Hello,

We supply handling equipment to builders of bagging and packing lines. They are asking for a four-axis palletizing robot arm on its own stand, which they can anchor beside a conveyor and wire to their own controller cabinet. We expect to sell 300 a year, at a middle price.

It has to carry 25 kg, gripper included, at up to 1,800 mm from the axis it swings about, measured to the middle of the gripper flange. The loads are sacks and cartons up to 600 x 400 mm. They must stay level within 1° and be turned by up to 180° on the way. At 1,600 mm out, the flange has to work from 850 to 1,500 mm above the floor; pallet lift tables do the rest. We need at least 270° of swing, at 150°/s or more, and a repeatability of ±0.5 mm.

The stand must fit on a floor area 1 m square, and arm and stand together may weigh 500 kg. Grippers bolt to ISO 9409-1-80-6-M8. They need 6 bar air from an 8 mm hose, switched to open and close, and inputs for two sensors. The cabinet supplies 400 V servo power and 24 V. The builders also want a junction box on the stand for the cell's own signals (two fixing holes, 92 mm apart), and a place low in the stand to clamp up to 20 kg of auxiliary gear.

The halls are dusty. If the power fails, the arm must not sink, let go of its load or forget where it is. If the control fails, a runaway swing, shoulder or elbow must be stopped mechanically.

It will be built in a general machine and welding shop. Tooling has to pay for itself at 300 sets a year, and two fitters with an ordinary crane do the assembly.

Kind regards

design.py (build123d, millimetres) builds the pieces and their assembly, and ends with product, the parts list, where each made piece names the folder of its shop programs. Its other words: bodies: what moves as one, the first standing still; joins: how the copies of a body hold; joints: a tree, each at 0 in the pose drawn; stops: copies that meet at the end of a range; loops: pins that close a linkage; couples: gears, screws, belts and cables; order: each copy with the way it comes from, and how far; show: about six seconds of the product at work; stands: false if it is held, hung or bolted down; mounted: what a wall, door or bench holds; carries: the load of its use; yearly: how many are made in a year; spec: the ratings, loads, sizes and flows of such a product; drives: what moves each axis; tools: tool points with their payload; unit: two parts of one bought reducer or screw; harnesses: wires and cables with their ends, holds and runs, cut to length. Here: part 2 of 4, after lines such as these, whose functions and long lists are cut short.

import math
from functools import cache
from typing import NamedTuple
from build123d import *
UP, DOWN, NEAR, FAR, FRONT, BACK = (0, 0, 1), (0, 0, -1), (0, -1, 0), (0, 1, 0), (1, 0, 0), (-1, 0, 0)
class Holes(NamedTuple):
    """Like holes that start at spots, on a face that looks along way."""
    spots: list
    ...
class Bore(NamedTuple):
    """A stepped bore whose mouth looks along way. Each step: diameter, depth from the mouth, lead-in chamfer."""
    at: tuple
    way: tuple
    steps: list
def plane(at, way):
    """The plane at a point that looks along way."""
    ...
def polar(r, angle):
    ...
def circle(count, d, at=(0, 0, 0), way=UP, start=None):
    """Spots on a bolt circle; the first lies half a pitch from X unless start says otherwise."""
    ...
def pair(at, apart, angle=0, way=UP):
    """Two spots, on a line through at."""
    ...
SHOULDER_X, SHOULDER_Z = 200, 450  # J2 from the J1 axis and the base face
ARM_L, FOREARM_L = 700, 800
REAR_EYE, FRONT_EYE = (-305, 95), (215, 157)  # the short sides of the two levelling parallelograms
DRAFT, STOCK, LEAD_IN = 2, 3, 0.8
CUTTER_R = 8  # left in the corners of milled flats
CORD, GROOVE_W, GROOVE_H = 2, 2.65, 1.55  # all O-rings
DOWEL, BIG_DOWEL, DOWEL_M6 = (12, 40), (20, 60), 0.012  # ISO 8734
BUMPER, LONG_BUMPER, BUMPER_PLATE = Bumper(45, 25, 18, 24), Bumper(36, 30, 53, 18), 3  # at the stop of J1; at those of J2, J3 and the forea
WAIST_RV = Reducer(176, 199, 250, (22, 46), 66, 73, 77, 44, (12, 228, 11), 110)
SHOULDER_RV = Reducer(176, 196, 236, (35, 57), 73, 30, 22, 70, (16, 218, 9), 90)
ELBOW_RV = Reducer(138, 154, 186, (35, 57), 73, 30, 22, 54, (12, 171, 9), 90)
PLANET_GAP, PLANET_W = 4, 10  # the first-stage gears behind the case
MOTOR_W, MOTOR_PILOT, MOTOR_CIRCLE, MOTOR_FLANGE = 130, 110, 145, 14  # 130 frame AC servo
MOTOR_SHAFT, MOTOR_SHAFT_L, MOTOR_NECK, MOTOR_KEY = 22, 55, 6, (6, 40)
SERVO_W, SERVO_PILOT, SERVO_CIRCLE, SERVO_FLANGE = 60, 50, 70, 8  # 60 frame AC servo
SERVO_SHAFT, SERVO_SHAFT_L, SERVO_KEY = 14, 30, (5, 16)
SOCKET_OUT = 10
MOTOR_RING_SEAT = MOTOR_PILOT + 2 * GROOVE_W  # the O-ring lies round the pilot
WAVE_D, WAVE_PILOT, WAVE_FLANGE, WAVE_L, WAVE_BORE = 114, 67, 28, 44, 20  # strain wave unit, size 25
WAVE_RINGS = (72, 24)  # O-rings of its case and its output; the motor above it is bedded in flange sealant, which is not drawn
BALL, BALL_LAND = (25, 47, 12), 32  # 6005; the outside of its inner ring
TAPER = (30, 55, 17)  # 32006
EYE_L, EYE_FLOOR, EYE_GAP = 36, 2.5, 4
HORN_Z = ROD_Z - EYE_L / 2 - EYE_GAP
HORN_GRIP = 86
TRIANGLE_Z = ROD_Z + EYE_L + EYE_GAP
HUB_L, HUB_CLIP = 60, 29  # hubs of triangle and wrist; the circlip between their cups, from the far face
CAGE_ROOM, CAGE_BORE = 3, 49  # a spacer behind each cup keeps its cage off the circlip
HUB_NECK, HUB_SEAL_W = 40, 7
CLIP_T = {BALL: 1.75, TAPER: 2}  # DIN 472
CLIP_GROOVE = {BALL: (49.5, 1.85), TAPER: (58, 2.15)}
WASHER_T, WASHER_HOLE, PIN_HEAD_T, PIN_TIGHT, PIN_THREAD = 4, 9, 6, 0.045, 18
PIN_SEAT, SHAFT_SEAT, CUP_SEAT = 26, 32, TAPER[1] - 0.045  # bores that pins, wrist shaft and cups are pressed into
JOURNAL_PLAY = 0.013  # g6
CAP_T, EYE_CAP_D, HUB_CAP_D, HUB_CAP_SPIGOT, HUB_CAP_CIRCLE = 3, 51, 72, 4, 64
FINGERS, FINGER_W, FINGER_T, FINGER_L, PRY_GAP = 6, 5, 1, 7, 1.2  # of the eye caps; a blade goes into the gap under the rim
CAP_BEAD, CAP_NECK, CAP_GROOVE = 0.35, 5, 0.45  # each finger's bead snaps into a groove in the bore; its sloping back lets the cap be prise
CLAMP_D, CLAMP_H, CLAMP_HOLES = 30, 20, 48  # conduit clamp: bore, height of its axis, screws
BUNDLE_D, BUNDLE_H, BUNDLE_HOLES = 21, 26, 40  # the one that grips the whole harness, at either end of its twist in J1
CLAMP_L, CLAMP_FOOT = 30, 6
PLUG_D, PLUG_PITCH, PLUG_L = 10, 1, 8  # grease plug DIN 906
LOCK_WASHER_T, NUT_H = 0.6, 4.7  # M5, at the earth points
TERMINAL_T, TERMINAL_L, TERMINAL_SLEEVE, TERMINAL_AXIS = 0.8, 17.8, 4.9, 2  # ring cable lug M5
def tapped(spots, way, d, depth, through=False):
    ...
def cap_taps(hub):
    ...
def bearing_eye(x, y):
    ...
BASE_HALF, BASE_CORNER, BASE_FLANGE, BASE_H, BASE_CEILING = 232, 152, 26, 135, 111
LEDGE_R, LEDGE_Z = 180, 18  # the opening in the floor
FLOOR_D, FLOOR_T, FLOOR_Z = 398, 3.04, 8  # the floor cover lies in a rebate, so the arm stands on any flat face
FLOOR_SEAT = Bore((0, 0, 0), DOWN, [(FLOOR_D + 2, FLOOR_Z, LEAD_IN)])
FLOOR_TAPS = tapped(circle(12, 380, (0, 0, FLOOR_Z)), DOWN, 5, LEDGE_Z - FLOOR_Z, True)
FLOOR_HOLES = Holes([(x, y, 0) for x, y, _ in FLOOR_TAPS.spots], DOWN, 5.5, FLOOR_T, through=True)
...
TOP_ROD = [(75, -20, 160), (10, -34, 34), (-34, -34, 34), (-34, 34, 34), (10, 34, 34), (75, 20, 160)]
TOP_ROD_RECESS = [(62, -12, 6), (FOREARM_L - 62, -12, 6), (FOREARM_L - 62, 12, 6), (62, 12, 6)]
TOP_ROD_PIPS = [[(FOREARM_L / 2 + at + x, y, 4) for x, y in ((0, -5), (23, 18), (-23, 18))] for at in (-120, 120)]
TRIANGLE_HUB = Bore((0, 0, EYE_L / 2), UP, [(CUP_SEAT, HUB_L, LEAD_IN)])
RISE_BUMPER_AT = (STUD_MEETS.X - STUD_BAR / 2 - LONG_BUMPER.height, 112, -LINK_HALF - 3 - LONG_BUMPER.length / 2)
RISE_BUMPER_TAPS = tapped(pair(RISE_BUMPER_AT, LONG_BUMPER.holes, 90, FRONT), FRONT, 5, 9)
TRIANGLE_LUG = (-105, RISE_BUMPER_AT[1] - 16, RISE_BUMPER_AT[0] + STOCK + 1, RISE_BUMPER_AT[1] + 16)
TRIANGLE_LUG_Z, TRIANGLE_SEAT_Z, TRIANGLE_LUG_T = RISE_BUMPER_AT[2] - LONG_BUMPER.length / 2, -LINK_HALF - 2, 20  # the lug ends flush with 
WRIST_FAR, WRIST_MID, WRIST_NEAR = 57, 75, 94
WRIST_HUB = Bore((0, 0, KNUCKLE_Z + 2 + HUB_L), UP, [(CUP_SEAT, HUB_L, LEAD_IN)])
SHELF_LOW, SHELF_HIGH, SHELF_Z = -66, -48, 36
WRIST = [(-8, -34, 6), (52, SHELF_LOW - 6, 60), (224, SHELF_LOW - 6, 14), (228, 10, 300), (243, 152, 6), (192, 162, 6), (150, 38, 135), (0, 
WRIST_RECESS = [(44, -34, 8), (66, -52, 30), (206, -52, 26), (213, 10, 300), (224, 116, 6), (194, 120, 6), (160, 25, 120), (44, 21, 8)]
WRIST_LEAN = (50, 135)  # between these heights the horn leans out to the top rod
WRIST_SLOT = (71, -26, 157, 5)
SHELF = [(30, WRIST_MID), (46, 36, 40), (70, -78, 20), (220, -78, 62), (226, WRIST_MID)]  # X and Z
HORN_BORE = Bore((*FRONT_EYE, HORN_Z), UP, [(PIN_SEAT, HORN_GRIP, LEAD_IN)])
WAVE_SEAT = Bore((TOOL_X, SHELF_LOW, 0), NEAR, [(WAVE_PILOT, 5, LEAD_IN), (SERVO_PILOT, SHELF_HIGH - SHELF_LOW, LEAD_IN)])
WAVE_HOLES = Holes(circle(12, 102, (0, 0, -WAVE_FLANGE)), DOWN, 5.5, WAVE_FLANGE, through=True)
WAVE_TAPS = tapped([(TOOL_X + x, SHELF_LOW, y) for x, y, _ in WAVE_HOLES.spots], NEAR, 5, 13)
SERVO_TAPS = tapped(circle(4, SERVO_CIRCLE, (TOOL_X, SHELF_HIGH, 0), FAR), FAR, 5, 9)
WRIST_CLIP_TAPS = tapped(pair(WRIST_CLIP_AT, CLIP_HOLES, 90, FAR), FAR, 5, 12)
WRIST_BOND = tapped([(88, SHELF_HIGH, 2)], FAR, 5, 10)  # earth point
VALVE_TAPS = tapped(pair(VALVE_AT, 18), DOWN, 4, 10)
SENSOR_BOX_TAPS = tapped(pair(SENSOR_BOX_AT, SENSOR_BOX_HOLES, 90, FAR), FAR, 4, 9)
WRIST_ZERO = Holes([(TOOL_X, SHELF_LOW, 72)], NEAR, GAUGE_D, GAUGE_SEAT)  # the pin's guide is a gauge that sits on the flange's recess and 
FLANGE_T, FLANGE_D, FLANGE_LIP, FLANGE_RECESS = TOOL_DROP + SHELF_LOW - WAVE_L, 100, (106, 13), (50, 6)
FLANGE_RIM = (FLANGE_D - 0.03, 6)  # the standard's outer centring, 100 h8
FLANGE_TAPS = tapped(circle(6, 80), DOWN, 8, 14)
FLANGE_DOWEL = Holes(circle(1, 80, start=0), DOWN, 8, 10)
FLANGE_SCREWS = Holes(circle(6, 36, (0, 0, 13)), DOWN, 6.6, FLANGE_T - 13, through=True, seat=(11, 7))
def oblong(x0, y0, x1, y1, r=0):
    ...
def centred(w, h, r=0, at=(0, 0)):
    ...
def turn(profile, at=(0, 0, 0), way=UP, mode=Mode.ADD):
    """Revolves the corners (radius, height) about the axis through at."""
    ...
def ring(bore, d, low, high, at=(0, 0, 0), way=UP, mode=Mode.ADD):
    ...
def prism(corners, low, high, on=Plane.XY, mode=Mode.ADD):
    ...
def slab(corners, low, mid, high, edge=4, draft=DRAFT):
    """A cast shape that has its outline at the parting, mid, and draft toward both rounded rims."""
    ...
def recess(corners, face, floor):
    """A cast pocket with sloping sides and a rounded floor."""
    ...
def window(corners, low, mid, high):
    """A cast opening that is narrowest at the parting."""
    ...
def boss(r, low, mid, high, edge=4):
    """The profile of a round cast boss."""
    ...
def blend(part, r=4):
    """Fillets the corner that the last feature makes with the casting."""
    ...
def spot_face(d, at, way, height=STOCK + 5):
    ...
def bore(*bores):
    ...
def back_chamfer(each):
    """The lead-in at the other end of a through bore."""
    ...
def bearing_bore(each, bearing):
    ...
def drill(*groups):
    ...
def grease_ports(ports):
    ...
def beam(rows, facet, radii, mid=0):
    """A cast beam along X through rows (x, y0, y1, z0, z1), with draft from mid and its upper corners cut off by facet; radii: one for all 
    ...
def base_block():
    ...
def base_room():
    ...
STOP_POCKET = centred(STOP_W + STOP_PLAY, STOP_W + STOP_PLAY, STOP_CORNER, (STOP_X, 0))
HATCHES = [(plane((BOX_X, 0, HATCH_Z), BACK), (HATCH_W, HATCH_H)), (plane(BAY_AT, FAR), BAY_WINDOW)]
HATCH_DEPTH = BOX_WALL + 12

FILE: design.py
def make_base():
    with BuildPart() as base:
        add(base_block())
        add(base_room(), mode=Mode.SUBTRACT)
        split(bisect_by=Plane.XY)
        split(bisect_by=Plane.YZ.offset(BOX_X))
        split(bisect_by=Plane.XY.offset(BASE_H), keep=Keep.BOTTOM)
        prism(oblong(*BAY_FLAT), -BAY_AT[1] - 6, -BAY_AT[1], Plane.XZ, Mode.SUBTRACT)
        spot_face(BASE_SEAT_D, (0, 0, BASE_CEILING), DOWN)
        prism(oblong(*RIB_FLAT, CUTTER_R), RIB_Z - STOCK, RIB_Z, mode=Mode.SUBTRACT)
        spot_face(BOND_SEAT, BASE_BOND.spots[0], DOWN)
        spot_face(STOP_SEAT, (STOP_X, 0, STOP_Z), UP, BASE_H - STOP_Z)
        prism(STOP_POCKET, STOP_FLOOR, STOP_Z, mode=Mode.SUBTRACT)
        for face, size in HATCHES:
            prism(centred(*size, HATCH_R), -HATCH_DEPTH, 0, face, Mode.SUBTRACT)
        bore(BASE_BORE, FLOOR_SEAT)
        back_chamfer(BASE_BORE)
        drill(BASE_BOLTS, BASE_DOWELS, WAIST_SCREWS, WAIST_DRAIN, BASE_ZERO, BASE_BOND, BASE_GRIP_TAPS, FLOOR_TAPS, HATCH_TAPS, BAY_TAPS, STOP_HOLE)
    return base.part


def make_stop_block():
    with BuildPart() as block:
        prism(centred(STOP_W, STOP_W), STOP_FLOOR, STOP_TOP)
        chamfer(block.edges().filter_by(Axis.Z), STOP_EDGE)
        prism(oblong(STOP_W / 2 - STOP_RELIEF, STOP_RELIEF_Z, STOP_W, STOP_TOP + STOP_W, CUTTER_R), -STOP_W, STOP_W, Plane.XZ, Mode.SUBTRACT)
        drill(STOP_TAP, STOP_BUMPER_TAPS)
    return block.part


def make_floor_cover():
    with BuildPart() as cover:
        ring(0, FLOOR_D, 0, FLOOR_T)
        drill(FLOOR_HOLES)
    return cover.part


def make_floor_gasket():
    with BuildPart() as gasket:
        ring(2 * LEDGE_R, FLOOR_D, 0, GASKET_T)
        drill(FLOOR_HOLES)
    return gasket.part


def hatch_plate(w, h, t, holes, opening=()):
    with BuildPart() as plate:
        with BuildSketch():
            RectangleRounded(w, h, PANEL_R)
            if opening:
                RectangleRounded(*opening, HATCH_R, mode=Mode.SUBTRACT)
        extrude(amount=t)
        drill(holes)
    return plate.part


def panel_blank():
    with BuildPart() as blank:
        add(hatch_plate(PANEL_W, PANEL_H, PANEL_T, PANEL_HOLES))
        for inlet in (POWER, SIGNAL):
            prism(centred(*inlet.cut, 2), 0, PANEL_T, Plane(inlet.place), Mode.SUBTRACT)
        for at in (AIR_AT, DRAIN_AT):
            ring(0, AIR_D + 0.5, 0, PANEL_T, (*at, 0), mode=Mode.SUBTRACT)
    return blank.part


def make_connector_plate():
    with BuildPart() as plate:
        add(panel_blank())
        drill(INLET_TAPS, EARTH_TAP)
    return plate.part


def make_gasket():
    return hatch_plate(PANEL_W, PANEL_H, GASKET_T, PANEL_HOLES, (HATCH_W, HATCH_H))


def lid_blank():
    return hatch_plate(LID_W, LID_H, PANEL_T, LID_HOLES)


def make_cell_cover():
    with BuildPart() as cover:
        add(lid_blank())
        drill(POST_HOLES)
    return cover.part


def make_cell_gasket():
    return hatch_plate(LID_W, LID_H, GASKET_T, LID_HOLES, BAY_WINDOW)


def make_battery_board():
    with BuildPart() as board:
        with BuildSketch():
            Rectangle(BOARD_W, BOARD_H)
            with GridLocations(BOARD_HOLES, 0, 2, 1):
                Circle(1.6, mode=Mode.SUBTRACT)
            with Locations(CELL_AT), Locations(CELL_PEGS):
                Circle(1.32, mode=Mode.SUBTRACT)
        extrude(amount=BOARD_T)
    return board.part


# ---- Turret

SIDE = Plane.XZ.location  # stands a link's plane upright


@cache
def turret_block():
    with BuildPart() as deck:
        prism(DECK, DECK_LOW - 1, DECK_HIGH + 1)
        prism([(0, DECK_LOW), (200, DECK_LOW + 4), (200, DECK_HIGH - 5), (0, DECK_HIGH), (-200, DECK_HIGH - 5), (-200, DECK_LOW + 4)], -250, 250, Plane.YZ, Mode.INTERSECT)
    with BuildPart() as cheek:
        add(slab(CHEEK_WEB, 6 - CHEEK_FAR, 0, CHEEK_FAR - 2))
        add(recess(CHEEK_POCKET, CHEEK_FAR - 2, 14), mode=Mode.SUBTRACT)
        add(recess(CHEEK_POCKET, 6 - CHEEK_FAR, -14), mode=Mode.SUBTRACT)
        turn(boss(CHEEK_R, -CHEEK_FAR - STOCK, 0, CHEEK_NEAR + STOCK, 8), (SHOULDER_X, SHOULDER_Z, 0))
        blend(cheek, 3)
        with Locations((SHOULDER_X, SHOULDER_Z)):
            add([slab(lug, CHEEK_STOP_FAR, 0, CHEEK_NEAR - 2, 1, 1.2) for lug in CHEEK_STOPS])
        add(slab(oblong(*CHEEK_LUG, 8), LUG_Z - LUG_T - 2, 0, LUG_Z - 2, 2))
        add(slab(oblong(*LUG_PAD, 6), 0, 0, LUG_Z + STOCK, 2))
    with BuildPart() as striker:
        add(SIDE * slab(STRIKER, -40, 0, 40, 0, 1.2))
        prism([*STRIKER_FLANK, *((x, -y) for x, y in STRIKER_FLANK[::-1])], BASE_H, DECK_HIGH, mode=Mode.INTERSECT)
    top = BOOT_Z + BOOT_CUFF
    with BuildPart() as block:
        turn([(0, NECK_Z - 7), (NECK_R, NECK_Z - 7), (NECK_R, COLLAR_Z, 3), (COLLAR_R, COLLAR_Z + 6, 3), (COLLAR_R, DECK_LOW + 10),
              (BOSS_FOOT, DECK_LOW + 10), (BOSS_R, BOSS_Z - 10, 8), (BOSS_R, BOSS_Z, 5), (BOOT_SEAT / 2, BOSS_Z + 3), (BOOT_SEAT / 2, top), (0, top)])
        prism([(0, NECK_Z - 6), (200, NECK_Z - 1.5), (200, top - 5.5), (0, top - 1), (-200, top - 5.5), (-200, NECK_Z - 1.5)], -250, 250, Plane.YZ, Mode.INTERSECT)
        add(deck.part)
        turn(boss(9, 0, 5, 24, 3), DECK_PIP, NEAR)
        with BuildPart() as pad:
            prism([(-71, 0), (71, 0), (66, 181, 8), (-66, 181, 8)], DECK_Z - 5, PAD_Z + 10)
            split(bisect_by=Plane((0, 181, PAD_Z + 4), z_dir=(0, 0.02, 1)), keep=Keep.BOTTOM)
        add([SIDE * cheek.part, striker.part])
    return block.part


PAD_FLAT = (-85, PAD_Y, 85, 200)  # under the J1 motor
LUG_FLAT = (0, 395, 60, 452)


def make_turret():
    with BuildPart() as turret:
        add(turret_block())
        split(bisect_by=Plane.XY.offset(STRIKER_Z))
        spot_face(NECK_FACE_D, WAIST_BORE.at, DOWN)
        prism(oblong(*PAD_FLAT), PAD_Z, BOSS_Z + 6, mode=Mode.SUBTRACT)
        for flat in DECK_FLATS:
            prism(oblong(*flat, CUTTER_R), DECK_Z, DECK_HIGH + 1, mode=Mode.SUBTRACT)
        spot_face(2 * CHEEK_R, CHEEK_BORE.at, NEAR)
        spot_face(2 * CHEEK_R, (SHOULDER_X, CHEEK_FAR, SHOULDER_Z), FAR)
        prism(oblong(*LUG_FLAT, CUTTER_R), LUG_Z, LUG_Z + 5, Plane.XZ, Mode.SUBTRACT)
        bore(WAIST_BORE, PINION_BORE, CHEEK_BORE)
        back_chamfer(CHEEK_BORE)
        drill(WAIST_TAPS, WAIST_MOTOR_TAPS, CHEEK_TAPS, CHEEK_ADAPTER_TAPS, FOOT_SCREWS, LUG_SCREWS, WAIST_PORT, TURRET_BOND, DECK_CLAMP_TAPS, *COVER_TAPS)
        drill(*WAIST_GAUGE, *CHEEK_GAUGE, DECK_LIFT, CHEEK_LIFT)
        grease_ports([CHEEK_PORT])
    return turret.part


def make_neck_cover():
    with BuildPart() as cover:
        with BuildSketch(Plane.XZ.rotated((0, 0, 90 - COVER_ARC / 2))):
            with Locations((NECK_R, 0)):
                Rectangle(COVER_T, COVER_H, align=Align.MIN)
        revolve(axis=Axis.Z, revolution_arc=COVER_ARC)
        for a in COVER_ANGLES:
            drill(Holes([(*polar(NECK_R + COVER_T, a), COVER_HOLE_Z - COVER_Z)], (*polar(1, a), 0), COVER_HOLE, COVER_T, through=True))
    return cover.part


@cache
def bracket_casting():
    with BuildPart() as casting:
        add(slab(BRACKET, BRACKET_WALL[0], BRACKET_MID, BRACKET_WALL[1]))
        add(window(BRACKET_WINDOW, 20, BRACKET_MID, 60), mode=Mode.SUBTRACT)
        add(slab(BRACKET_POST, 30, BRACKET_MID, BRACKET_RIB, 3, 1.2))
        add(slab(oblong(-184, 230, -96, DECK_Z + BRACKET_FOOT, 7), 32, BRACKET_MID, BRACKET_RIB + 2, 3, 1.2))
        add(slab(oblong(*BRACKET_PAD, 6), LUG_Z - STOCK, BRACKET_MID, BRACKET_MID, 2))
        turn(boss(EYE_R - 4, LUG_Z - STOCK, BRACKET_MID, HORN_Z + STOCK), (*PIVOT, 0))
        prism([(DECK_Z - 5, BRACKET_MID), (DECK_Z - 2, 150), (200, 150), (200, 0), (DECK_Z - 4, 0)], -220, 0, Plane.YZ, Mode.SUBTRACT)
    return casting.part


def make_levelling_bracket():
    with BuildPart() as bracket:
        add(bracket_casting())
        prism(oblong(-220, DECK_Z, 80, 600), LUG_Z, HORN_Z, mode=Mode.INTERSECT)
        bore(BRACKET_BORE, BRACKET_SINK)
        back_chamfer(BRACKET_BORE)
        drill(BRACKET_FOOT_TAPS, BRACKET_LUG_TAPS, BRACKET_GRIP_TAPS)
    return bracket.part


def teeth(count):
    """An involute spur gear's outline, 20 degrees, with a tooth on X."""
    pitch_r, pressure = GEAR_MODULE * count / 2, math.radians(20)
    base_r, root_r, tip_r = pitch_r * math.cos(pressure), pitch_r - 1.25 * GEAR_MODULE, pitch_r + GEAR_MODULE
    involute = lambda a: math.tan(a) - a
    half = lambda r: math.degrees((math.pi * GEAR_MODULE / 2 - BACKLASH) / (2 * pitch_r) + involute(pressure) - involute(math.acos(min(base_r / r, 1))))
    form_r, edges = max(base_r, pitch_r - GEAR_MODULE), []
    foot = half(form_r) + math.degrees(0.25 * GEAR_MODULE / root_r)
    for a in (360 * k / count for k in range(count)):
        flanks = [[polar(r, a + side * half(r)) for r in (form_r, pitch_r, tip_r)] for side in (-1, 1)]
        edges += [Edge.make_line(polar(root_r, a - foot), flanks[0][0]), Edge.make_three_point_arc(*flanks[0]),
                  Edge.make_three_point_arc(flanks[0][2], polar(tip_r, a), flanks[1][2]), Edge.make_three_point_arc(*flanks[1][::-1]),
                  Edge.make_line(flanks[1][0], polar(root_r, a + foot)), Edge.make_line(polar(root_r, a + foot), polar(root_r, a + 360 / count - foot))]
    return Face(Wire(edges))


GEAR_SEAT = Bore((0, 0, 0), DOWN, [(GEAR_BORE, GEAR_W, LEAD_IN)])
PINION_SEAT = Bore((0, 0, PINION_L), UP, [(MOTOR_SHAFT, PINION_L, LEAD_IN)])
KEYWAY = MOTOR_SHAFT / 2 + 2.8  # DIN 6885


def make_centre_gear():
    with BuildPart() as gear:
        extrude(teeth(GEAR_TEETH), GEAR_W, dir=UP)
        bore(GEAR_SEAT)
        drill(GEAR_SCREWS)
    return gear.part


def make_pinion():
    with BuildPart() as pinion:
        extrude(teeth(PINION_TEETH), PINION_W, dir=UP)
        ring(0, PINION_HUB, PINION_W, PINION_L)
        bore(PINION_SEAT)
        prism(oblong(0, -MOTOR_KEY[0] / 2, KEYWAY, MOTOR_KEY[0] / 2), 0, PINION_L, mode=Mode.SUBTRACT)
    return pinion.part


# ---- Upper arm and forearm

def shoulder_dog_outline(past=0, r=0):
    (inner, short), (outer, long) = SHOULDER_DOG_END
    end = [(inner - past, short + past, r), (outer + past, long + 2 * past, r)]
    return end + [(x, -y, r) for x, y, r in end[::-1]]


@cache
def arm_block():
    with BuildPart() as block:
        add(beam([(x, -half, half, ARM_FAR + 2, ARM_FACE) for x, half in ARM_ROWS], ARM_FACET, 9, ARM_MID))
        add(slab(ARM_LUG, ARM_FAR + 10, ARM_MID, ARM_MID + 14, 1.5))
        turn(boss(9, ARM_MID, ARM_MID + 10, ARM_FACE - 3, 3), (*ARM_PIP, 0))
        for x, r, _ in ARM_HUBS:
            turn(boss(r, ARM_FAR - STOCK, ARM_MID, ARM_NEAR, 5), (x, 0, 0))
            blend(block)
            floor = ARM_FLOOR + 2
            turn([(0, floor), (r - ARM_RIM + 4, floor, 6), (r - 12, ARM_NEAR + 1), (0, ARM_NEAR + 1)], (x, 0, 0), mode=Mode.SUBTRACT)
        with PolarLocations(0, 3, 60):
            add(recess(oblong(*ARM_POCKET, 13), ARM_FLOOR + 2, ARM_FLOOR - ARM_POCKET_DEPTH), mode=Mode.SUBTRACT)
        add([dog * slab(oblong(-DOG_SEAT, -DOG_W / 2 - DOG_SEAT, DOG_L + DOG_SEAT, DOG_W / 2 + DOG_SEAT, 6), -ARM_WALL, -ARM_WALL, STOCK, 2) for dog in DOGS])
        add(SHOULDER_DOG * slab(shoulder_dog_outline(DOG_SEAT, 4), -ARM_WALL, -ARM_WALL, STOCK, 2))
        for (x, y, z), angle in ARM_CLAMPS:
            add(Location((x, y), angle) * slab(centred(CLAMP_L + 8, CLAMP_HOLES + 20, 8), ARM_FACE - 4, ARM_FACE - 4, z, 2))
        for x, y, _ in [*ARM_ZEROS.spots, *ARM_BOND.spots]:
            turn(boss(11, ARM_FAR - STOCK, ARM_MID, ARM_MID + 8, 2), (x, y, 0))
    return block.part


def arm_windows(past):
    """The cores' necks through both faces."""
    return [slab(centred(*ARM_WINDOW, ARM_WINDOW[1] / 2 - 1, (x, 0)), ARM_FAR - past, ARM_MID, ARM_FACE + past, 0, 1.2) for x in ARM_WINDOWS]


@cache
def arm_room():
    room = beam([(x, -half, half, ARM_FAR + 2 + ARM_WALL, ARM_FACE - ARM_WALL) for x, half in ARM_ROOM], (20, 23), 9, ARM_MID)
    with BuildPart() as core:
        add(room.fillet(6, [e for f in room.faces().filter_by(Axis.X) for e in f.edges()]))
        for x, r, _ in ARM_HUBS:
            turn([(0, ARM_FAR), (r - 8, ARM_FAR), (r - 20, ARM_MID - 4, 60), (r - 4, ARM_NEAR), (0, ARM_NEAR)], (x, 0, 0), mode=Mode.SUBTRACT)
        add([slab(oblong(*each, 16), ARM_FAR, ARM_FAR, top, 5) for each, top in DOG_BOSSES], mode=Mode.SUBTRACT)
    return core.part

def make_stop_dog():
    with BuildPart() as dog:
        prism(oblong(0, -DOG_W / 2, DOG_L, DOG_W / 2), 0, DOG_H)
        drill(DOG_HOLES, DOG_DOWEL, DOG_BUMPER_TAPS)
    return dog.part


def make_shoulder_dog():
    with BuildPart() as dog:
        prism(shoulder_dog_outline(), 0, SHOULDER_DOG_H)
        drill(SHOULDER_DOG_HOLES, SHOULDER_DOG_DOWELS, *SHOULDER_BUMPER_TAPS)
    return dog.part


def make_upper_arm():
    with BuildPart() as arm:
        add(arm_block())
        add([arm_room(), *arm_windows(1)], mode=Mode.SUBTRACT)
        split(bisect_by=Plane.XY.offset(ARM_FAR))
        for x, r, _ in ARM_HUBS:
            spot_face(2 * (r - ARM_RIM), (x, 0, ARM_FLOOR), UP)
        bore(*ARM_BORES, TRUNNION_BORE)
        back_chamfer(TRUNNION_BORE)
        drill(SHOULDER_SCREWS, SHOULDER_BOLTS, ELBOW_SCREWS, TRUNNION_TAPS, ARM_CLAMP_TAPS, ARM_DOG_TAPS, ARM_DOWELS, SHOULDER_DOG_TAPS, SHOULDER_DOWELS, ARM_ZEROS, ARM_BOND)
        grease_ports(ARM_DRAINS)
    return arm.part


@cache
def forearm_block():
    with BuildPart() as block:
        add(beam([(x, low, high, -half, half) for x, low, high, half in FOREARM_ROWS], (0, 0), 8))
        turn(boss(ELBOW_R, -CHEEK_FAR - STOCK, 0, CHEEK_NEAR + STOCK, 5))
        blend(block)
        turn(boss(KNUCKLE_R, -KNUCKLE_Z - STOCK, 0, KNUCKLE_Z + STOCK), (FOREARM_L, 0, 0))
        turn(boss(17, 20, 30, ELBOW_ZERO[2], 3), (*ELBOW_ZERO[:2], 0))
        add(slab(oblong(*STUD_PAD, 24), 0, 0, STUD_AT[2] + STOCK, 2))
        for r, holes in ((11, FOREARM_BOND), (14, STUD_SCREW)):
            turn(boss(r, -CHEEK_FAR - STOCK, -40, -36, 2), (*holes.spots[0][:2], 0))
        add(slab(FOREARM_LUG, -10, 0, CHEEK_NEAR - 2, 1, 1.2))
        for (x, y, _), angle, length in [(FOREARM_CLAMP_AT, FOREARM_CLAMP_ANGLE, 62), *((at, a + 90, 50) for at, a in FOREARM_CLIPS)]:
            add(Location((x, y), angle) * slab(centred(length, CLAMP_L + 2, 6), -CHEEK_FAR - STOCK, -36, -36, 2))
    return block.part


def forearm_slots(past):
    return [slab(slot, -CHEEK_FAR - past, 0, CHEEK_FAR + past, 0, 1.2) for slot in FOREARM_SLOTS]


@cache
def forearm_room():
    room = beam([(x, low, high, -half, half) for x, low, high, half in FOREARM_ROOM], (0, 0), FOREARM_FILLETS)
    with BuildPart() as core:
        add(room.fillet(5, [e for f in room.faces().filter_by(Axis.X) for e in f.edges()]))
        turn([(0, -CHEEK_FAR), (ELBOW_R - 9, -CHEEK_FAR), (ELBOW_R + 2, CHEEK_FAR), (0, CHEEK_FAR)], mode=Mode.SUBTRACT)
        prism(oblong(40, STUD_AT[1] - 38, STUD_AT[0] + 38, 130, 36), -CHEEK_FAR, CHEEK_FAR, mode=Mode.SUBTRACT)
    return core.part


def make_forearm():
    with BuildPart() as forearm:
        add(forearm_block())
        add([forearm_room(), *forearm_slots(10)], mode=Mode.SUBTRACT)
        split(bisect_by=Plane.XY.offset(-CHEEK_FAR))
        split(bisect_by=Plane.XY.offset(CHEEK_NEAR), keep=Keep.BOTTOM)
        for way in (UP, DOWN):
            spot_face(2 * KNUCKLE_R + 4, (FOREARM_L, 0, way[2] * KNUCKLE_Z), way)
        ring(0, ZERO_MOUTH[0], -ZERO_MOUTH[1], 0, ELBOW_ZERO, mode=Mode.SUBTRACT)
        bore(ELBOW_BORE, KNUCKLE_BORE, STUD_BORE)
        back_chamfer(ELBOW_BORE)
        back_chamfer(KNUCKLE_BORE)
        drill(ELBOW_TAPS, ELBOW_ADAPTER_TAPS, FOREARM_CLAMP_TAPS, FOREARM_CLIP_TAPS, FOREARM_BOND, STUD_SCREW, FOREARM_LIFT, *ELBOW_GAUGE)
        grease_ports([ELBOW_PORT])
    return forearm.part


# ---- Levelling linkage

EYE_BOSS = boss(EYE_R, -EYE_L / 2 - STOCK, 0, EYE_L / 2 + STOCK)


@cache
def triangle_casting():
    x0, y0, x1, y1 = TRIANGLE_LUG
    with BuildPart() as lug:
        add(slab([(x0, y0, 4), (x1, y0, 4), (x1, y1, 4), (x0, y1 - 6, 4)], TRIANGLE_LUG_Z, 0, 0, 1.5, 1.2))
        prism([(x0, 2 - LINK_HALF), (x1 - TRIANGLE_LUG_T, TRIANGLE_LUG_Z), (x0, TRIANGLE_LUG_Z)], -y1, -y0, Plane.XZ, Mode.SUBTRACT)
    with BuildPart() as casting:
        add(slab(TRIANGLE, -LINK_HALF, 0, LINK_HALF))
        for side, corners in ((1, TRIANGLE_RECESS), (-1, TRIANGLE_FAR_RECESS)):
            add(recess(corners, side * LINK_HALF, side * (LINK_HALF - LINK_RECESS)), mode=Mode.SUBTRACT)
        add(window(TRIANGLE_WINDOW, -20, 0, 20), mode=Mode.SUBTRACT)
        turn(boss(HUB_R, EYE_L / 2 - HUB_L - STOCK, 0, EYE_L / 2 + STOCK))
        for eye, r in ((REAR_EYE, 4), (FRONT_EYE, 2)):
            turn(EYE_BOSS, (*eye, 0))
            blend(casting, r)
        add(lug.part)
    return casting.part


def make_triangle():
    with BuildPart() as triangle:
        add(triangle_casting())
        split(bisect_by=Plane.XY.offset(EYE_L / 2), keep=Keep.BOTTOM)
        spot_face(HUB_SEAT_D, (0, 0, EYE_L / 2 - HUB_L), DOWN)
        prism(oblong(RISE_BUMPER_AT[0], *TRIANGLE_LUG[1:]), TRIANGLE_LUG_Z, TRIANGLE_SEAT_Z, mode=Mode.SUBTRACT)
        bearing_bore(TRIANGLE_HUB, TAPER)
        back_chamfer(TRIANGLE_HUB)
        drill(cap_taps(TRIANGLE_HUB), RISE_BUMPER_TAPS)
        for eye in (REAR_EYE, FRONT_EYE):
            spot_face(2 * EYE_R + 4, (*eye, -EYE_L / 2), DOWN)
            bearing_bore(bearing_eye(*eye), BALL)
    return triangle.part


def mirrored(corners, length):
    return [(length - x, y, r) for x, y, r in corners[::-1]]


def rod_casting(half, recesses, length):
    with BuildPart() as casting:
        add(slab(half + mirrored(half, length), -LINK_HALF, 0, LINK_HALF))
        for corners in recesses:
            for side in (1, -1):
                add(recess(corners, side * LINK_HALF, side * (LINK_HALF - LINK_RECESS)), mode=Mode.SUBTRACT)
        for x in (0, length):
            turn(EYE_BOSS, (x, 0, 0))
            blend(casting)
    return casting.part


def rear_rod_casting():
    with BuildPart() as casting:
        add(rod_casting(REAR_ROD, [REAR_ROD_RECESS, mirrored(REAR_ROD_RECESS, ARM_L)], ARM_L))
        turn(boss(11, -LINK_HALF - 2, 0, LINK_HALF + 2, 3), REAR_ROD_PIP)
    return casting.part


def top_rod_casting():
    with BuildPart() as casting:
        add(rod_casting(TOP_ROD, [TOP_ROD_RECESS], FOREARM_L))
        add([slab(pip, -LINK_HALF - 2, 0, LINK_HALF + 2, 2) for pip in TOP_ROD_PIPS])
    return casting.part


def pin_eye(x):
    return Bore((x, 0, EYE_L / 2), UP, [(PIN_SEAT, EYE_L, LEAD_IN)])


def rod(casting, bearing_x, pin_x):
    with BuildPart() as part:
        add(casting)
        split(bisect_by=Plane.XY.offset(EYE_L / 2), keep=Keep.BOTTOM)
        split(bisect_by=Plane.XY.offset(-EYE_L / 2))
        bearing_bore(bearing_eye(bearing_x, 0), BALL)
        bore(pin_eye(pin_x))
        back_chamfer(pin_eye(pin_x))
    return part.part


def make_rear_rod():
    return rod(rear_rod_casting(), 0, ARM_L)


def make_top_rod():
    return rod(top_rod_casting(), FOREARM_L, 0)


# ---- Wrist

def wrist_side(sunk):
    """The wrist's plate seen from the front (Y and Z), less sunk on its outer face."""
    low, high = WRIST_NEAR - sunk, HORN_Z - 3 - sunk
    return [(-100, 0), (220, 0), (220, high), (WRIST_LEAN[1], high, 30), (WRIST_LEAN[0], low, 30), (-100, low)]


@cache
def wrist_casting():
    with BuildPart() as hollow:
        add(window(WRIST_RECESS, WRIST_MID, WRIST_MID + 5, HORN_Z + 5))
        prism(wrist_side(8), -50, 300, Plane.YZ, Mode.SUBTRACT)
    with BuildPart() as shelf:
        prism(SHELF, -SHELF_HIGH - 10, -SHELF_LOW + 10, Plane.XZ)
        prism([(SHELF_LOW - 5, WRIST_MID), (SHELF_LOW - 2, -80), (SHELF_HIGH + 2, -80), (SHELF_HIGH + 5, WRIST_MID)], 0, 300, Plane.YZ, Mode.INTERSECT)
    with BuildPart() as casting:
        add(slab(WRIST, WRIST_FAR, WRIST_MID, HORN_Z + 5, 3, 1.5))
        prism(wrist_side(0), -50, 300, Plane.YZ, Mode.INTERSECT)
        add(hollow.part, mode=Mode.SUBTRACT)
        add(window(oblong(*WRIST_SLOT, 15), 50, WRIST_MID, 100), mode=Mode.SUBTRACT)
        add(shelf.part)
        turn(boss(HUB_R, WRIST_HUB.at[2] - HUB_L - STOCK, WRIST_MID, WRIST_HUB.at[2] + STOCK))
        turn(boss(EYE_R + 2, HORN_Z - HORN_GRIP - STOCK, WRIST_MID, HORN_Z + STOCK), (*FRONT_EYE, 0))
    return casting.part


SHELF_FLAT = (30, -95, 240, SHELF_Z)  # X and Z of the motor's seat


def make_wrist_housing():
    with BuildPart() as wrist:
        add(wrist_casting())
        prism(oblong(-60, SHELF_LOW, 300, 250), -100, HORN_Z, mode=Mode.INTERSECT)
        prism(oblong(*SHELF_FLAT), -SHELF_HIGH - 6, -SHELF_HIGH, Plane.XZ, Mode.SUBTRACT)
        spot_face(HUB_SEAT_D, WRIST_HUB.at, UP)
        spot_face(HUB_SEAT_D, (0, 0, WRIST_HUB.at[2] - HUB_L), DOWN)
        spot_face(HUB_SEAT_D, (*FRONT_EYE, HORN_Z - HORN_GRIP), DOWN)
        bearing_bore(WRIST_HUB, TAPER)
        bore(HORN_BORE, WAVE_SEAT)
        for each in (WRIST_HUB, HORN_BORE, WAVE_SEAT):
            back_chamfer(each)
        drill(WAVE_TAPS, SERVO_TAPS, WRIST_CLIP_TAPS, WRIST_BOND, VALVE_TAPS, SENSOR_BOX_TAPS, WRIST_ZERO, cap_taps(WRIST_HUB))
    return wrist.part


# ---- Turned pieces: corners (radius, height), from the axis or bore at the lower end round the outside

def pin_profile(d, hole, grip, seat):
    """A headed pin that is pressed through grip and carries its bearings on seat; it ends short of them, so the end screw clamps."""
    r, pressed, head, end = (d - JOURNAL_PLAY) / 2, (hole + PIN_TIGHT) / 2, hole / 2 + 5, seat - 0.3
    return [(0, -grip - PIN_HEAD_T), (head - 1, -grip - PIN_HEAD_T), (head, 1 - grip - PIN_HEAD_T), (head, -grip), (pressed, -grip), (pressed, -2), (r, 0), (r, end - 1), (r - 1, end), (0, end)]


def sleeve_profile(bore_d, d, length, edge=0.5):
    return [(bore_d / 2, 0), (d / 2 - edge, 0), (d / 2, edge), (d / 2, length - edge), (d / 2 - edge, length), (bore_d / 2, length)]


def cap_disc(spigot_r, d):
    return [(spigot_r, 0), (d / 2, 0), (d / 2, CAP_T - 0.8), (d / 2 - 0.8, CAP_T), (0, CAP_T)]


def end_tap(profile):
    return tapped([(0, 0, profile[-1][1])], UP, 8, PIN_THREAD)


EYE_STACK = EYE_FLOOR + 2 * BALL[2]  # where the end washer lies, from the far face of an eye
CUP_BACKS = (HUB_CLIP - CAGE_ROOM, HUB_CLIP + CLIP_T[TAPER] + CAGE_ROOM)
HUB_CONE, HUB_STACK = CUP_BACKS[0] - TAPER[2], CUP_BACKS[1] + TAPER[2]
SLEEVE_L = WRIST_HUB.at[2] - HUB_L + HUB_CONE - KNUCKLE_Z
TRUNNION_NECK = TRIANGLE_Z + EYE_L / 2 - HUB_L + HUB_CONE - ARM_FLOOR
TRUNNION_END = TRUNNION_NECK + HUB_STACK - HUB_CONE - 0.3
ROD_PIN = pin_profile(BALL[0], PIN_SEAT, EYE_L, EYE_GAP + EYE_STACK)
HORN_PIN = pin_profile(BALL[0], PIN_SEAT, HORN_GRIP, EYE_GAP + EYE_STACK)
WRIST_SHAFT = pin_profile(TAPER[0], SHAFT_SEAT, 2 * KNUCKLE_Z, SLEEVE_L + HUB_STACK - HUB_CONE)
TRUNNION = [(0, -TRUNNION_SPIGOT), (TRUNNION_PILOT / 2 - 1, -TRUNNION_SPIGOT), (TRUNNION_PILOT / 2 - 0.02, 1 - TRUNNION_SPIGOT), (TRUNNION_PILOT / 2 - 0.02, 0), (TRUNNION_D / 2, 0),
            (TRUNNION_D / 2, TRUNNION_T - 1), (TRUNNION_D / 2 - 1, TRUNNION_T), (25, TRUNNION_T), (25, TRUNNION_NECK - 18), (HUB_NECK / 2, TRUNNION_NECK - 12), (HUB_NECK / 2, TRUNNION_NECK - 1.5),
            (HUB_NECK / 2 - 0.6, TRUNNION_NECK), ((TAPER[0] - JOURNAL_PLAY) / 2, TRUNNION_NECK), ((TAPER[0] - JOURNAL_PLAY) / 2, TRUNNION_END - 1), (TAPER[0] / 2 - 1, TRUNNION_END), (0, TRUNNION_END)]
EYE_SPACER = sleeve_profile(BALL[0] + 0.1, 31, EYE_GAP + EYE_FLOOR)
SEAL_SLEEVE = sleeve_profile(TAPER[0] + 0.1, HUB_NECK, SLEEVE_L, 1)
# Each hub is gauged with its own bearings, and its ring is ground to the length that gives them 0.03 of preload, 7.97 to 8.7; it is drawn at its nominal length
PRELOAD_RING, PRELOAD_BLANK = sleeve_profile(TAPER[0] + 0.1, 36, CUP_BACKS[1] - CUP_BACKS[0], 0.3), 8.8
CUP_SPACER = sleeve_profile(CAGE_BORE, TAPER[1] - 0.2, CAGE_ROOM, 0.3)
EYE_WASHER = sleeve_profile(WASHER_HOLE, 31, WASHER_T)
HUB_WASHER = sleeve_profile(WASHER_HOLE, HUB_NECK, WASHER_T)
FINGER_R, HUB_CAP_R = BALL[1] / 2 - 0.05, TAPER[1] / 2 - 0.1
EYE_CAP = [(0, 0), (FINGER_R - FINGER_T, 0), (FINGER_R - FINGER_T, -FINGER_L), (FINGER_R - CAP_BEAD, -FINGER_L), (FINGER_R + CAP_BEAD, -CAP_NECK - 0.7),
           (FINGER_R + CAP_BEAD, -CAP_NECK - CAP_BEAD), (FINGER_R, -CAP_NECK), *cap_disc(FINGER_R, EYE_CAP_D)]
HUB_CAP = [(0, 0), (HUB_CAP_R - 2, 0), (HUB_CAP_R - 2, -HUB_CAP_SPIGOT), (HUB_CAP_R - 0.5, -HUB_CAP_SPIGOT), (HUB_CAP_R, 0.5 - HUB_CAP_SPIGOT), *cap_disc(HUB_CAP_R, HUB_CAP_D)]
HUB_CAP_HOLES = Holes(circle(6, HUB_CAP_CIRCLE, (0, 0, CAP_T)), UP, 3.4, CAP_T, through=True)
STUD_R, STUD_END = (STUD_D - STUD_PLAY) / 2, TRIANGLE_Z + RISE_BUMPER_AT[2] + LONG_BUMPER.length / 2 - STUD_AT[2]
STOP_STUD = [(0, -STUD_DEPTH), (STUD_R - 1, -STUD_DEPTH), (STUD_R, 1 - STUD_DEPTH), (STUD_R, 2), (STUD_BAR / 2, 6), (STUD_BAR / 2, STUD_END - 1), (STUD_BAR / 2 - 1, STUD_END), (0, STUD_END)]
STUD_TAP = tapped([(0, 0, -STUD_DEPTH)], DOWN, 8, PIN_THREAD)
SPIGOT_R = ADAPTER_PILOT / 2 - 0.03
MOTOR_ADAPTER = [(ADAPTER_BORE / 2, -ADAPTER_SPIGOT), (SPIGOT_R - 0.6, -ADAPTER_SPIGOT), (SPIGOT_R, 1 - ADAPTER_SPIGOT), (SPIGOT_R, 0), (ADAPTER_D / 2, 0), (ADAPTER_D / 2, ADAPTER_T - 1), (ADAPTER_D / 2 - 1, ADAPTER_T),
                 (MOTOR_RING_SEAT / 2, ADAPTER_T), (MOTOR_RING_SEAT / 2, ADAPTER_T - GROOVE_H), (MOTOR_PILOT / 2 + 0.5, ADAPTER_T - GROOVE_H), (MOTOR_PILOT / 2, ADAPTER_T - GROOVE_H - 0.5),
                 (MOTOR_PILOT / 2, ADAPTER_T - 6), (ADAPTER_BORE / 2, ADAPTER_T - 6)]
CABLE_TUBE = [(PIPE_BORE / 2, BASE_CEILING - 3), (PIPE_BORE / 2 + 3, BASE_CEILING - 6), (PIPE_COLLAR / 2, BASE_CEILING - 6), (PIPE_COLLAR / 2, BASE_CEILING), ((PIPE_D + PIPE_TIGHT) / 2, BASE_CEILING),
              ((PIPE_D + PIPE_TIGHT) / 2, WAIST_Z), (PIPE_D / 2 - 0.03, WAIST_Z + 2), (PIPE_D / 2 - 0.03, PIPE_TOP - 3), (PIPE_D / 2 - 1.2, PIPE_TOP), (PIPE_BORE / 2 + 1.5, PIPE_TOP), (PIPE_BORE / 2, PIPE_TOP - 1.5)]
TOOL_FLANGE = [(0, FLANGE_RECESS[1]), (FLANGE_RECESS[0] / 2, FLANGE_RECESS[1]), (FLANGE_RECESS[0] / 2, LEAD_IN), (FLANGE_RECESS[0] / 2 + LEAD_IN, 0), (FLANGE_RIM[0] / 2 - LEAD_IN, 0),
               (FLANGE_RIM[0] / 2, LEAD_IN), (FLANGE_RIM[0] / 2, FLANGE_RIM[1]), (FLANGE_LIP[0] / 2, FLANGE_RIM[1]),
               (FLANGE_LIP[0] / 2, FLANGE_LIP[1]), (FLANGE_D / 2, FLANGE_LIP[1]), (FLANGE_D / 2, FLANGE_T - 2), (FLANGE_D / 2 - 2, FLANGE_T), (WAVE_BORE / 2 - 0.015, FLANGE_T),
               (WAVE_BORE / 2 - 0.015, FLANGE_T + 4), (WAVE_BORE / 2 - 1, FLANGE_T + 5), (0, FLANGE_T + 5)]


def turned(profile, *holes):
    with BuildPart() as part:
        turn(profile)
        if holes:
            drill(*holes)
    return part.part


def make_rod_pin():
    return turned(ROD_PIN, end_tap(ROD_PIN))


def make_horn_pin():
    return turned(HORN_PIN, end_tap(HORN_PIN))


def make_wrist_shaft():
    return turned(WRIST_SHAFT, end_tap(WRIST_SHAFT))


def make_trunnion():
    with BuildPart() as trunnion:
        turn(TRUNNION)
        ring(TRUNNION_PILOT - 2 * GROOVE_H, TRUNNION_PILOT + 1, TRUNNION_GROOVE, TRUNNION_GROOVE + GROOVE_W, mode=Mode.SUBTRACT)
        drill(end_tap(TRUNNION), TRUNNION_HOLES)
    return trunnion.part


def make_eye_spacer():
    return turned(EYE_SPACER)


def make_seal_sleeve():
    return turned(SEAL_SLEEVE)


def make_preload_ring():
    return turned(PRELOAD_RING)


def make_end_washer():
    return turned(EYE_WASHER)


def make_hub_washer():
    return turned(HUB_WASHER)


def make_cup_spacer():
    return turned(CUP_SPACER)


def make_stop_stud():
    return turned(STOP_STUD, STUD_TAP)


def make_eye_cap():
    with BuildPart() as cap:
        turn(EYE_CAP)
        with BuildSketch():
            Circle(EYE_CAP_D / 2)
            with PolarLocations(EYE_CAP_D / 2, FINGERS):
                Rectangle(EYE_CAP_D / 2, FINGER_W, mode=Mode.SUBTRACT)
        extrude(amount=-FINGER_L, mode=Mode.SUBTRACT)
        prism(oblong(-EYE_CAP_D, -EYE_CAP_D, EYE_CAP_D, -BALL[1] / 2), 0, PRY_GAP, mode=Mode.SUBTRACT)
    return cap.part


def make_hub_cap():
    return turned(HUB_CAP, HUB_CAP_HOLES)


def make_cable_tube():
    return turned(CABLE_TUBE)


def make_tool_flange():
    return turned(TOOL_FLANGE, FLANGE_TAPS, FLANGE_DOWEL, FLANGE_SCREWS)


def make_motor_adapter():
    with BuildPart() as adapter:
        turn(MOTOR_ADAPTER)
        ring(ADAPTER_PILOT - 2 * GROOVE_H, ADAPTER_PILOT + 1, ADAPTER_GROOVE, ADAPTER_GROOVE + GROOVE_W, mode=Mode.SUBTRACT)
        drill(ADAPTER_HOLES, ADAPTER_TAPS)
    return adapter.part


# ---- Bought drives

PLAY = 0.05  # between the parts of a bought unit


def face_groove(ring_d, low=0):
    ring(ring_d + CORD - GROOVE_W, ring_d + CORD + GROOVE_W, low, low + GROOVE_H, mode=Mode.SUBTRACT)


def case_holes(rv):
    return Holes(circle(*rv.screws[:2], (0, 0, rv.flange[0])), DOWN, rv.screws[2], rv.flange[1] - rv.flange[0], through=True)


def carrier_taps(*groups, x=0):
    """The threads in an output face for the given clearance holes."""
    thread = {9: 8, 11: 10, 13.5: 12}
    return [tapped([(a - x, b, 0) for a, b, _ in holes.spots], DOWN, thread[holes.d], 17) for holes in groups]


CARRIER_TAPS = {WAIST_RV: carrier_taps(WAIST_SCREWS), SHOULDER_RV: carrier_taps(SHOULDER_SCREWS, SHOULDER_BOLTS), ELBOW_RV: carrier_taps(ELBOW_SCREWS, x=ARM_L)}
PIN_RING, CASE_GROOVE = (26, 50), 7  # the pin ring lies between the two main bearings; the case's O-ring, from its end


def reducer_case(rv):
    inside, body, flange = rv.face_d / 2 + PLAY, rv.body_d / 2 - 0.02, rv.flange_d / 2
    with BuildPart() as case:
        turn([(inside, 6), (body, 6), (body, rv.flange[0]), (flange, rv.flange[0]), (flange, rv.flange[1]), (body, rv.flange[1]), (body, rv.length - 1), (body - 1, rv.length),
              (inside, rv.length), (inside, PIN_RING[1]), (inside - 9, PIN_RING[1]), (inside - 9, PIN_RING[0]), (inside, PIN_RING[0])])
        groove = rv.length - CASE_GROOVE
        ring(rv.body_d - 2 * GROOVE_H, rv.body_d + 1, groove - GROOVE_W / 2, groove + GROOVE_W / 2, mode=Mode.SUBTRACT)
        drill(case_holes(rv))
    return case.part


def reducer_carrier(rv):
    r, low, high, gears = rv.face_d / 2 - 0.02, PIN_RING[0] - PLAY, PIN_RING[1] + PLAY, rv.length + PLANET_GAP
    with BuildPart() as carrier:
        turn([(rv.bore_d / 2, 0), (r - 1, 0), (r, 1), (r, low), (r - 9, low), (r - 9, high), (r, high), (r, rv.length), (rv.bore_d / 2, rv.length)])
        for spot in circle(3, rv.sun_d + rv.planet_d + 1):  # three eccentric shafts with their spur gears
            turn([(0, rv.length), (9, rv.length), (9, gears), (rv.planet_d / 2, gears), (rv.planet_d / 2, gears + PLANET_W), (0, gears + PLANET_W)], spot)
        face_groove(rv.ring_d)
        drill(*CARRIER_TAPS[rv])
    return carrier.part


SLEEVE_TAPS = tapped([(x, y, GEAR_Z - WAIST_Z) for x, y, _ in GEAR_SCREWS.spots], UP, 6, 8, True)


def waist_input():
    flange, seat, length, pressed = GEAR_Z - WAIST_Z, THIN_Z - WAIST_Z, WAIST_RV.length, THIN[0] / 2 + 0.008
    journal, sun, pilot, inside = WAIST_RV.bore_d / 2 - PLAY, WAIST_RV.sun_d / 2, GEAR_BORE / 2 - 0.015, PIPE_D / 2 + 2
    return turned([(inside, length - 10), (journal, length - 10), (journal, length + PLAY), (sun, length + PLAY), (sun, flange - 8), (56, flange - 8), (56, flange), (pilot, flange),
                   (pilot, flange + GEAR_W), (38, flange + GEAR_W + 1), (38, seat), (pressed, seat), (pressed, seat + THIN[2] - 1), (pressed - 0.5, seat + THIN[2]), (inside, seat + THIN[2])], SLEEVE_TAPS)


INPUT_L = MOTOR_SHAFT_L + 23  # from the motor's flange to the tip of the input gear


def input_gear():
    floor = -MOTOR_SHAFT_L - 0.5
    with BuildPart() as gear:
        turn([(4.5, -INPUT_L), (SHOULDER_RV.sun_d / 2, -INPUT_L), (SHOULDER_RV.sun_d / 2, floor - 6), (18, floor - 6), (18, -MOTOR_NECK),
              (MOTOR_SHAFT / 2, -MOTOR_NECK), (MOTOR_SHAFT / 2, floor), (4.5, floor)])
        prism(oblong(0, -MOTOR_KEY[0] / 2, KEYWAY, MOTOR_KEY[0] / 2), floor, 0, mode=Mode.SUBTRACT)
    return gear.part

def motor_section(w):
    """A servo's square body, with its corners drawn in for the screws."""
    return [tuple(Vector(x * w, y * w).rotate(Axis.Z, 90 * k))[:2] for k in range(4) for x, y in ((0.5, 0.24), (0.34, 0.28), (0.28, 0.34), (0.24, 0.5))]


def motor_holes(bolt_circle, flange, d):
    return Holes(circle(4, bolt_circle, (0, 0, flange)), UP, d, flange, through=True)


MOTOR_HOLES, SERVO_HOLES = motor_holes(MOTOR_CIRCLE, MOTOR_FLANGE, 9), motor_holes(SERVO_CIRCLE, SERVO_FLANGE, 5.5)


def motor_stator(w, pilot, pilot_l, holes, shaft, stack, sockets, socket_d):
    with BuildPart() as stator:
        prism(centred(w, w, w / 14), 0, holes.depth)
        prism(motor_section(w), holes.depth, stack[0])
        ring(0, pilot - 0.03, -pilot_l, 0)
        ring(0, socket_d, 0, SOCKET_OUT, (w / 2, 0, sockets[0]), FRONT)
        ring(0, shaft + 6, -pilot_l, stack[0], mode=Mode.SUBTRACT)
        ring(0, 0.6 * w, holes.depth + 4, stack[0], mode=Mode.SUBTRACT)
        drill(holes)
    return stator.part


def motor_brake(w, shaft, stack):
    with BuildPart() as brake:
        prism(motor_section(w - 1), stack[0], stack[1])
        ring(0, shaft + 6, stack[0], stack[1], mode=Mode.SUBTRACT)
    return brake.part


def motor_encoder(w, shaft, stack, sockets):
    with BuildPart() as encoder:
        turn([(shaft / 2 + 4, stack[1]), (0.42 * w, stack[1]), (0.41 * w, stack[2], 4), (0, stack[2]), (0, stack[1] + 12), (shaft / 2 + 4, stack[1] + 12)])
        ring(0, 15, -0.15 * w, SOCKET_OUT, (w / 2, 0, sockets[1]), FRONT)
    return encoder.part


def key_plane(shaft, length, key):
    """The floor of a shaft's keyway, DIN 6885."""
    return Plane((shaft / 2 - key[0] / 2 - 0.5, 0, -(length + MOTOR_NECK) / 2), x_dir=UP, z_dir=FRONT)


MOTOR_END_TAP, SERVO_END_TAP = tapped([(0, 0, -MOTOR_SHAFT_L)], DOWN, 8, 19), tapped([(0, 0, -SERVO_SHAFT_L)], DOWN, 5, 10)


def motor_rotor(w, flange, shaft, length, key, stack, tap):
    r, journal, core = shaft / 2 - 0.01, shaft / 2 + 3 - PLAY / 2, 0.3 * w - 0.5
    with BuildPart() as rotor:
        turn([(0, -length), (r - 0.8, -length), (r, 0.8 - length), (r, -MOTOR_NECK), (journal, -MOTOR_NECK), (journal, flange + 4 + PLAY), (core, flange + 4 + PLAY),
              (core, stack[0] - PLAY), (journal, stack[0] - PLAY), (journal, stack[1] + 10), (0, stack[1] + 10)])
        prism(centred(key[1], key[0], key[0] / 2), 0, key[0], key_plane(shaft, length, key), Mode.SUBTRACT)
        drill(tap)
    return rotor.part


def parallel_key(width, length):
    with BuildPart() as key:
        prism(centred(length, width, width / 2), 0, width)
    return key.part


WAVE_PITCH_R, WAVE_HUB = 31.75, -16
WAVE_OUTPUT_TAPS = tapped([(x, y, -WAVE_L) for x, y, _ in FLANGE_SCREWS.spots], DOWN, 6, 11)


def wave_race(play):
    """The crossed roller bearing's race, from the flange side."""
    r = WAVE_PITCH_R + play
    return [(r, 2 - WAVE_L), (r, 5 - WAVE_L - play), (r + 5, 5 - WAVE_L - play), (r + 5, 12 - WAVE_L + play), (r, 12 - WAVE_L + play), (r, -WAVE_FLANGE)]


def wave_case():
    r = WAVE_PITCH_R + PLAY
    with BuildPart() as case:
        turn([*wave_race(PLAY), (r + 2, -WAVE_FLANGE), (r + 2, -12), (r, -12), (r, 4), (WAVE_PILOT / 2 - 0.015, 4), (WAVE_PILOT / 2 - 0.015, 0), (WAVE_D / 2, 0),
              (WAVE_D / 2, -WAVE_FLANGE, 1), (45, -WAVE_FLANGE), (45, 2 - WAVE_L)])
        turn([(0, -2), (6, -2), (6, 5, 2), (0, 5)], (0, -WAVE_D / 2, -11), NEAR)  # grease port
        face_groove(WAVE_RINGS[0], -GROOVE_H)
        drill(WAVE_HOLES)
    return case.part


def wave_output():
    r, inside = WAVE_PITCH_R, WAVE_BORE / 2
    with BuildPart() as output:
        turn([(inside, LEAD_IN - WAVE_L), (inside + LEAD_IN, -WAVE_L), (r, -WAVE_L), *wave_race(0)[1:-1], (r, 0), (r - 1, 0), (r - 1, 2 - WAVE_FLANGE), (inside, 2 - WAVE_FLANGE)])
        face_groove(WAVE_RINGS[1], -WAVE_L)
        drill(WAVE_OUTPUT_TAPS)
    return output.part


def wave_generator():
    top = SHELF_HIGH - SHELF_LOW - MOTOR_NECK
    floor, r = top + MOTOR_NECK - SERVO_SHAFT_L - 0.5, WAVE_PITCH_R - 1 - PLAY
    with BuildPart() as generator:
        turn([(2.75, WAVE_HUB), (13, WAVE_HUB), (13, -10), (r, -10), (r, -1), (13, -1), (13, top), (SERVO_SHAFT / 2, top), (SERVO_SHAFT / 2, floor), (2.75, floor)])
        prism(oblong(0, -SERVO_KEY[0] / 2, SERVO_SHAFT / 2 + 2.3, SERVO_KEY[0] / 2), floor, top, mode=Mode.SUBTRACT)
    return generator.part


# ---- Standard parts

CAP_HEAD = {3: (5.5, 2.5), 4: (7, 3), 5: (8.5, 4), 6: (10, 5), 8: (13, 6), 10: (16, 8), 12: (18, 10), 16: (24, 14)}  # ISO 4762: head, key
BUTTON_HEAD = {3: (5.7, 1.65, 2), 5: (9.5, 2.75, 3), 8: (14, 4.4, 5)}  # ISO 7380: head, height, key


def hexagon(across):
    return [polar(across / math.sqrt(3), 60 * k) for k in range(6)]


@cache
def screw(d, length):
    head, key = CAP_HEAD[d]
    with BuildPart() as part:
        turn([(0, -length), (d / 2 - 0.5, -length), (d / 2, 0.5 - length), (d / 2, 0), (head / 2, 0), (head / 2, 0.9 * d), (head / 2 - 0.1 * d, d), (0, d)])
        prism(hexagon(key), 0.45 * d, d, mode=Mode.SUBTRACT)
    return part.part


@cache
def button_screw(d, length):
    head, height, key = BUTTON_HEAD[d]
    with BuildPart() as part:
        turn([(0, -length), (d / 2 - 0.5, -length), (d / 2, 0.5 - length), (d / 2, 0), (head / 2, 0), (head / 2, 0.2 * height), (0.4 * head, 0.7 * height), (0.24 * head, height), (0, height)])
        prism(hexagon(key), 0.35 * height, height, mode=Mode.SUBTRACT)
    return part.part


def hex_nut(d, across, height):
    with BuildPart() as nut:
        prism(hexagon(across), 0, height)
        ring(0, d, 0, height, mode=Mode.SUBTRACT)
    return nut.part


@cache
def lock_nut():
    with BuildPart() as nut:
        add(hex_nut(5, 8, NUT_H))
        ring(5, 7, NUT_H, NUT_H + 1.5)
    return nut.part


def ring_terminal():
    """The wire leaves along X."""
    with BuildPart() as terminal:
        ring(5.3, 9.5, 0, TERMINAL_T)
        prism(oblong(3.5, -1.7, 8.5, 1.7), 0, TERMINAL_T)
        ring(0, TERMINAL_SLEEVE, 7.3, TERMINAL_L, (0, 0, TERMINAL_AXIS), FRONT)
    return terminal.part


def hexagon_standoff():
    with BuildPart() as standoff:
        turn(sleeve_profile(3, 6.5, STANDOFF_L, 0.44))
        with BuildSketch():
            RegularPolygon(2.75, 6, major_radius=False, rotation=30)
        extrude(amount=STANDOFF_L, mode=Mode.INTERSECT)
    return standoff.part


def plain_ring(bore_d, d, length):
    return turned(oblong(bore_d / 2, 0, d / 2, length))


def grease_plug():
    with BuildPart() as plug:
        ring(0, PLUG_D, -PLUG_L, 0)
        prism(hexagon(5), -4, 0, mode=Mode.SUBTRACT)
    return plug.part


@cache
def o_ring(bore_d):
    with BuildPart() as part:
        Torus((bore_d + CORD) / 2, CORD / 2)
    return part.part


def ball_rings(bore_d, d, width):
    """Inner and outer ring of a sealed ball bearing; the row of balls is a band on the inner one."""
    land, track = bore_d / 2 + 0.16 * (d - bore_d), bore_d / 2 + 0.34 * (d - bore_d)
    race = lambda play: [(land + play, 0), (land + play, width / 4 - play), (track + play, width / 4 - play), (track + play, 3 * width / 4 + play), (land + play, 3 * width / 4 + play), (land + play, width)]
    return turned([(bore_d / 2, width, 0.5), (bore_d / 2, 0, 0.5), *race(0)]), turned([(d / 2, width, 0.5), (d / 2, 0, 0.5), *race(0.03)])


def taper_rings(bore_d, d, width):
    """Cone with its rollers, and cup; the cup's back lies on z = 0."""
    race = lambda z, play=0: (22 + 0.287 * z + play, z)
    return (turned([(bore_d / 2, 0), (18.5, 0), (18.5, 1.5), race(1.5), race(13), (21.5, 14.5), (21.5, width), (bore_d / 2, width, 1)]),
            turned([race(0, 0.04), (d / 2, 0, 1), (d / 2, 13), race(13, 0.04)]))


def circlip(bearing):
    with BuildPart() as clip:
        ring(bearing[1] - 7, CLIP_GROOVE[bearing][0], 0, CLIP_T[bearing])
        prism([(0, 0), (40, -9), (40, 9)], 0, CLIP_T[bearing], mode=Mode.SUBTRACT)
    return clip.part


def shaft_seal(shaft, d, width):
    """DIN 3760 A; the open side, toward the grease, is up."""
    r, room = shaft / 2, (d - shaft) / 2
    shell = [(0.93, 0), (1, 0.1), (1, 0.9), (0.93, 1), (0.72, 1), (0.72, 0.28)]
    lip = [(0.3, 0.28), (0.36, 0.88), (0.23, 0.95), (0, 0.72), (0.2, 0.28), (0.22, 0)]
    return turned([(r + a * room, b * width) for a, b in shell] + [(r + a * width, b * width) for a, b in lip])


def dowel_pin(d, length):
    r = (d + DOWEL_M6) / 2
    return turned([(0, 0), (d / 2 - 0.7, 0), (r, 2.5), (r, length, 1), (0, length)])


def bumper_screws(size):
    return Holes(pair((0, 0, BUMPER_PLATE), size.holes), UP, 5.5, BUMPER_PLATE, through=True)


def buffer_plate(size):
    with BuildPart() as plate:
        prism(centred(size.length, size.width, 3), 0, BUMPER_PLATE)
        drill(bumper_screws(size))
    return plate.part


def buffer_pad(size):
    with BuildPart() as pad:
        prism(centred(size.length, size.width, 3), BUMPER_PLATE, size.height)
        fillet(pad.edges().group_by(Axis.Z)[-1], 1.5)
        drill(Holes(pair((0, 0, size.height), size.holes), UP, 10, size.height, through=True))
    return pad.part


BOOT_R, BOOT_TOP, BOOT_NECK = BOOT_SEAT / 2 - 0.25, BRACKET_GRIP_AT[1] - CLAMP_L / 2 - 1, 10
BAND_W, BAND_T = 9, 0.7


def tube_boot():
    """Its cuff is stretched over the spigot, and its neck over the harness right under the turning clamp."""
    inside = [(BOOT_R, BOOT_Z), (BOOT_R, BOOT_Z + BOOT_CUFF + 2), (PIPE_BORE / 2, BOOT_Z + 34), (BUNDLE_D / 2, BOOT_TOP - BOOT_NECK), (BUNDLE_D / 2, BOOT_TOP)]
    return turned(inside + [(r + BOOT_WALL, z) for r, z in inside[::-1]])


def hose_clip():
    r = BOOT_R + BOOT_WALL
    with BuildPart() as clip:
        ring(2 * r, 2 * (r + BAND_T), -BAND_W / 2, BAND_W / 2)
        ring(0, BAND_W, -10, 10, (-r - (BAND_T + BAND_W) / 2, 0, 0), FAR)
        prism(hexagon(7), 10, 15, plane((-r - (BAND_T + BAND_W) / 2, 0, 0), NEAR))
    return clip.part
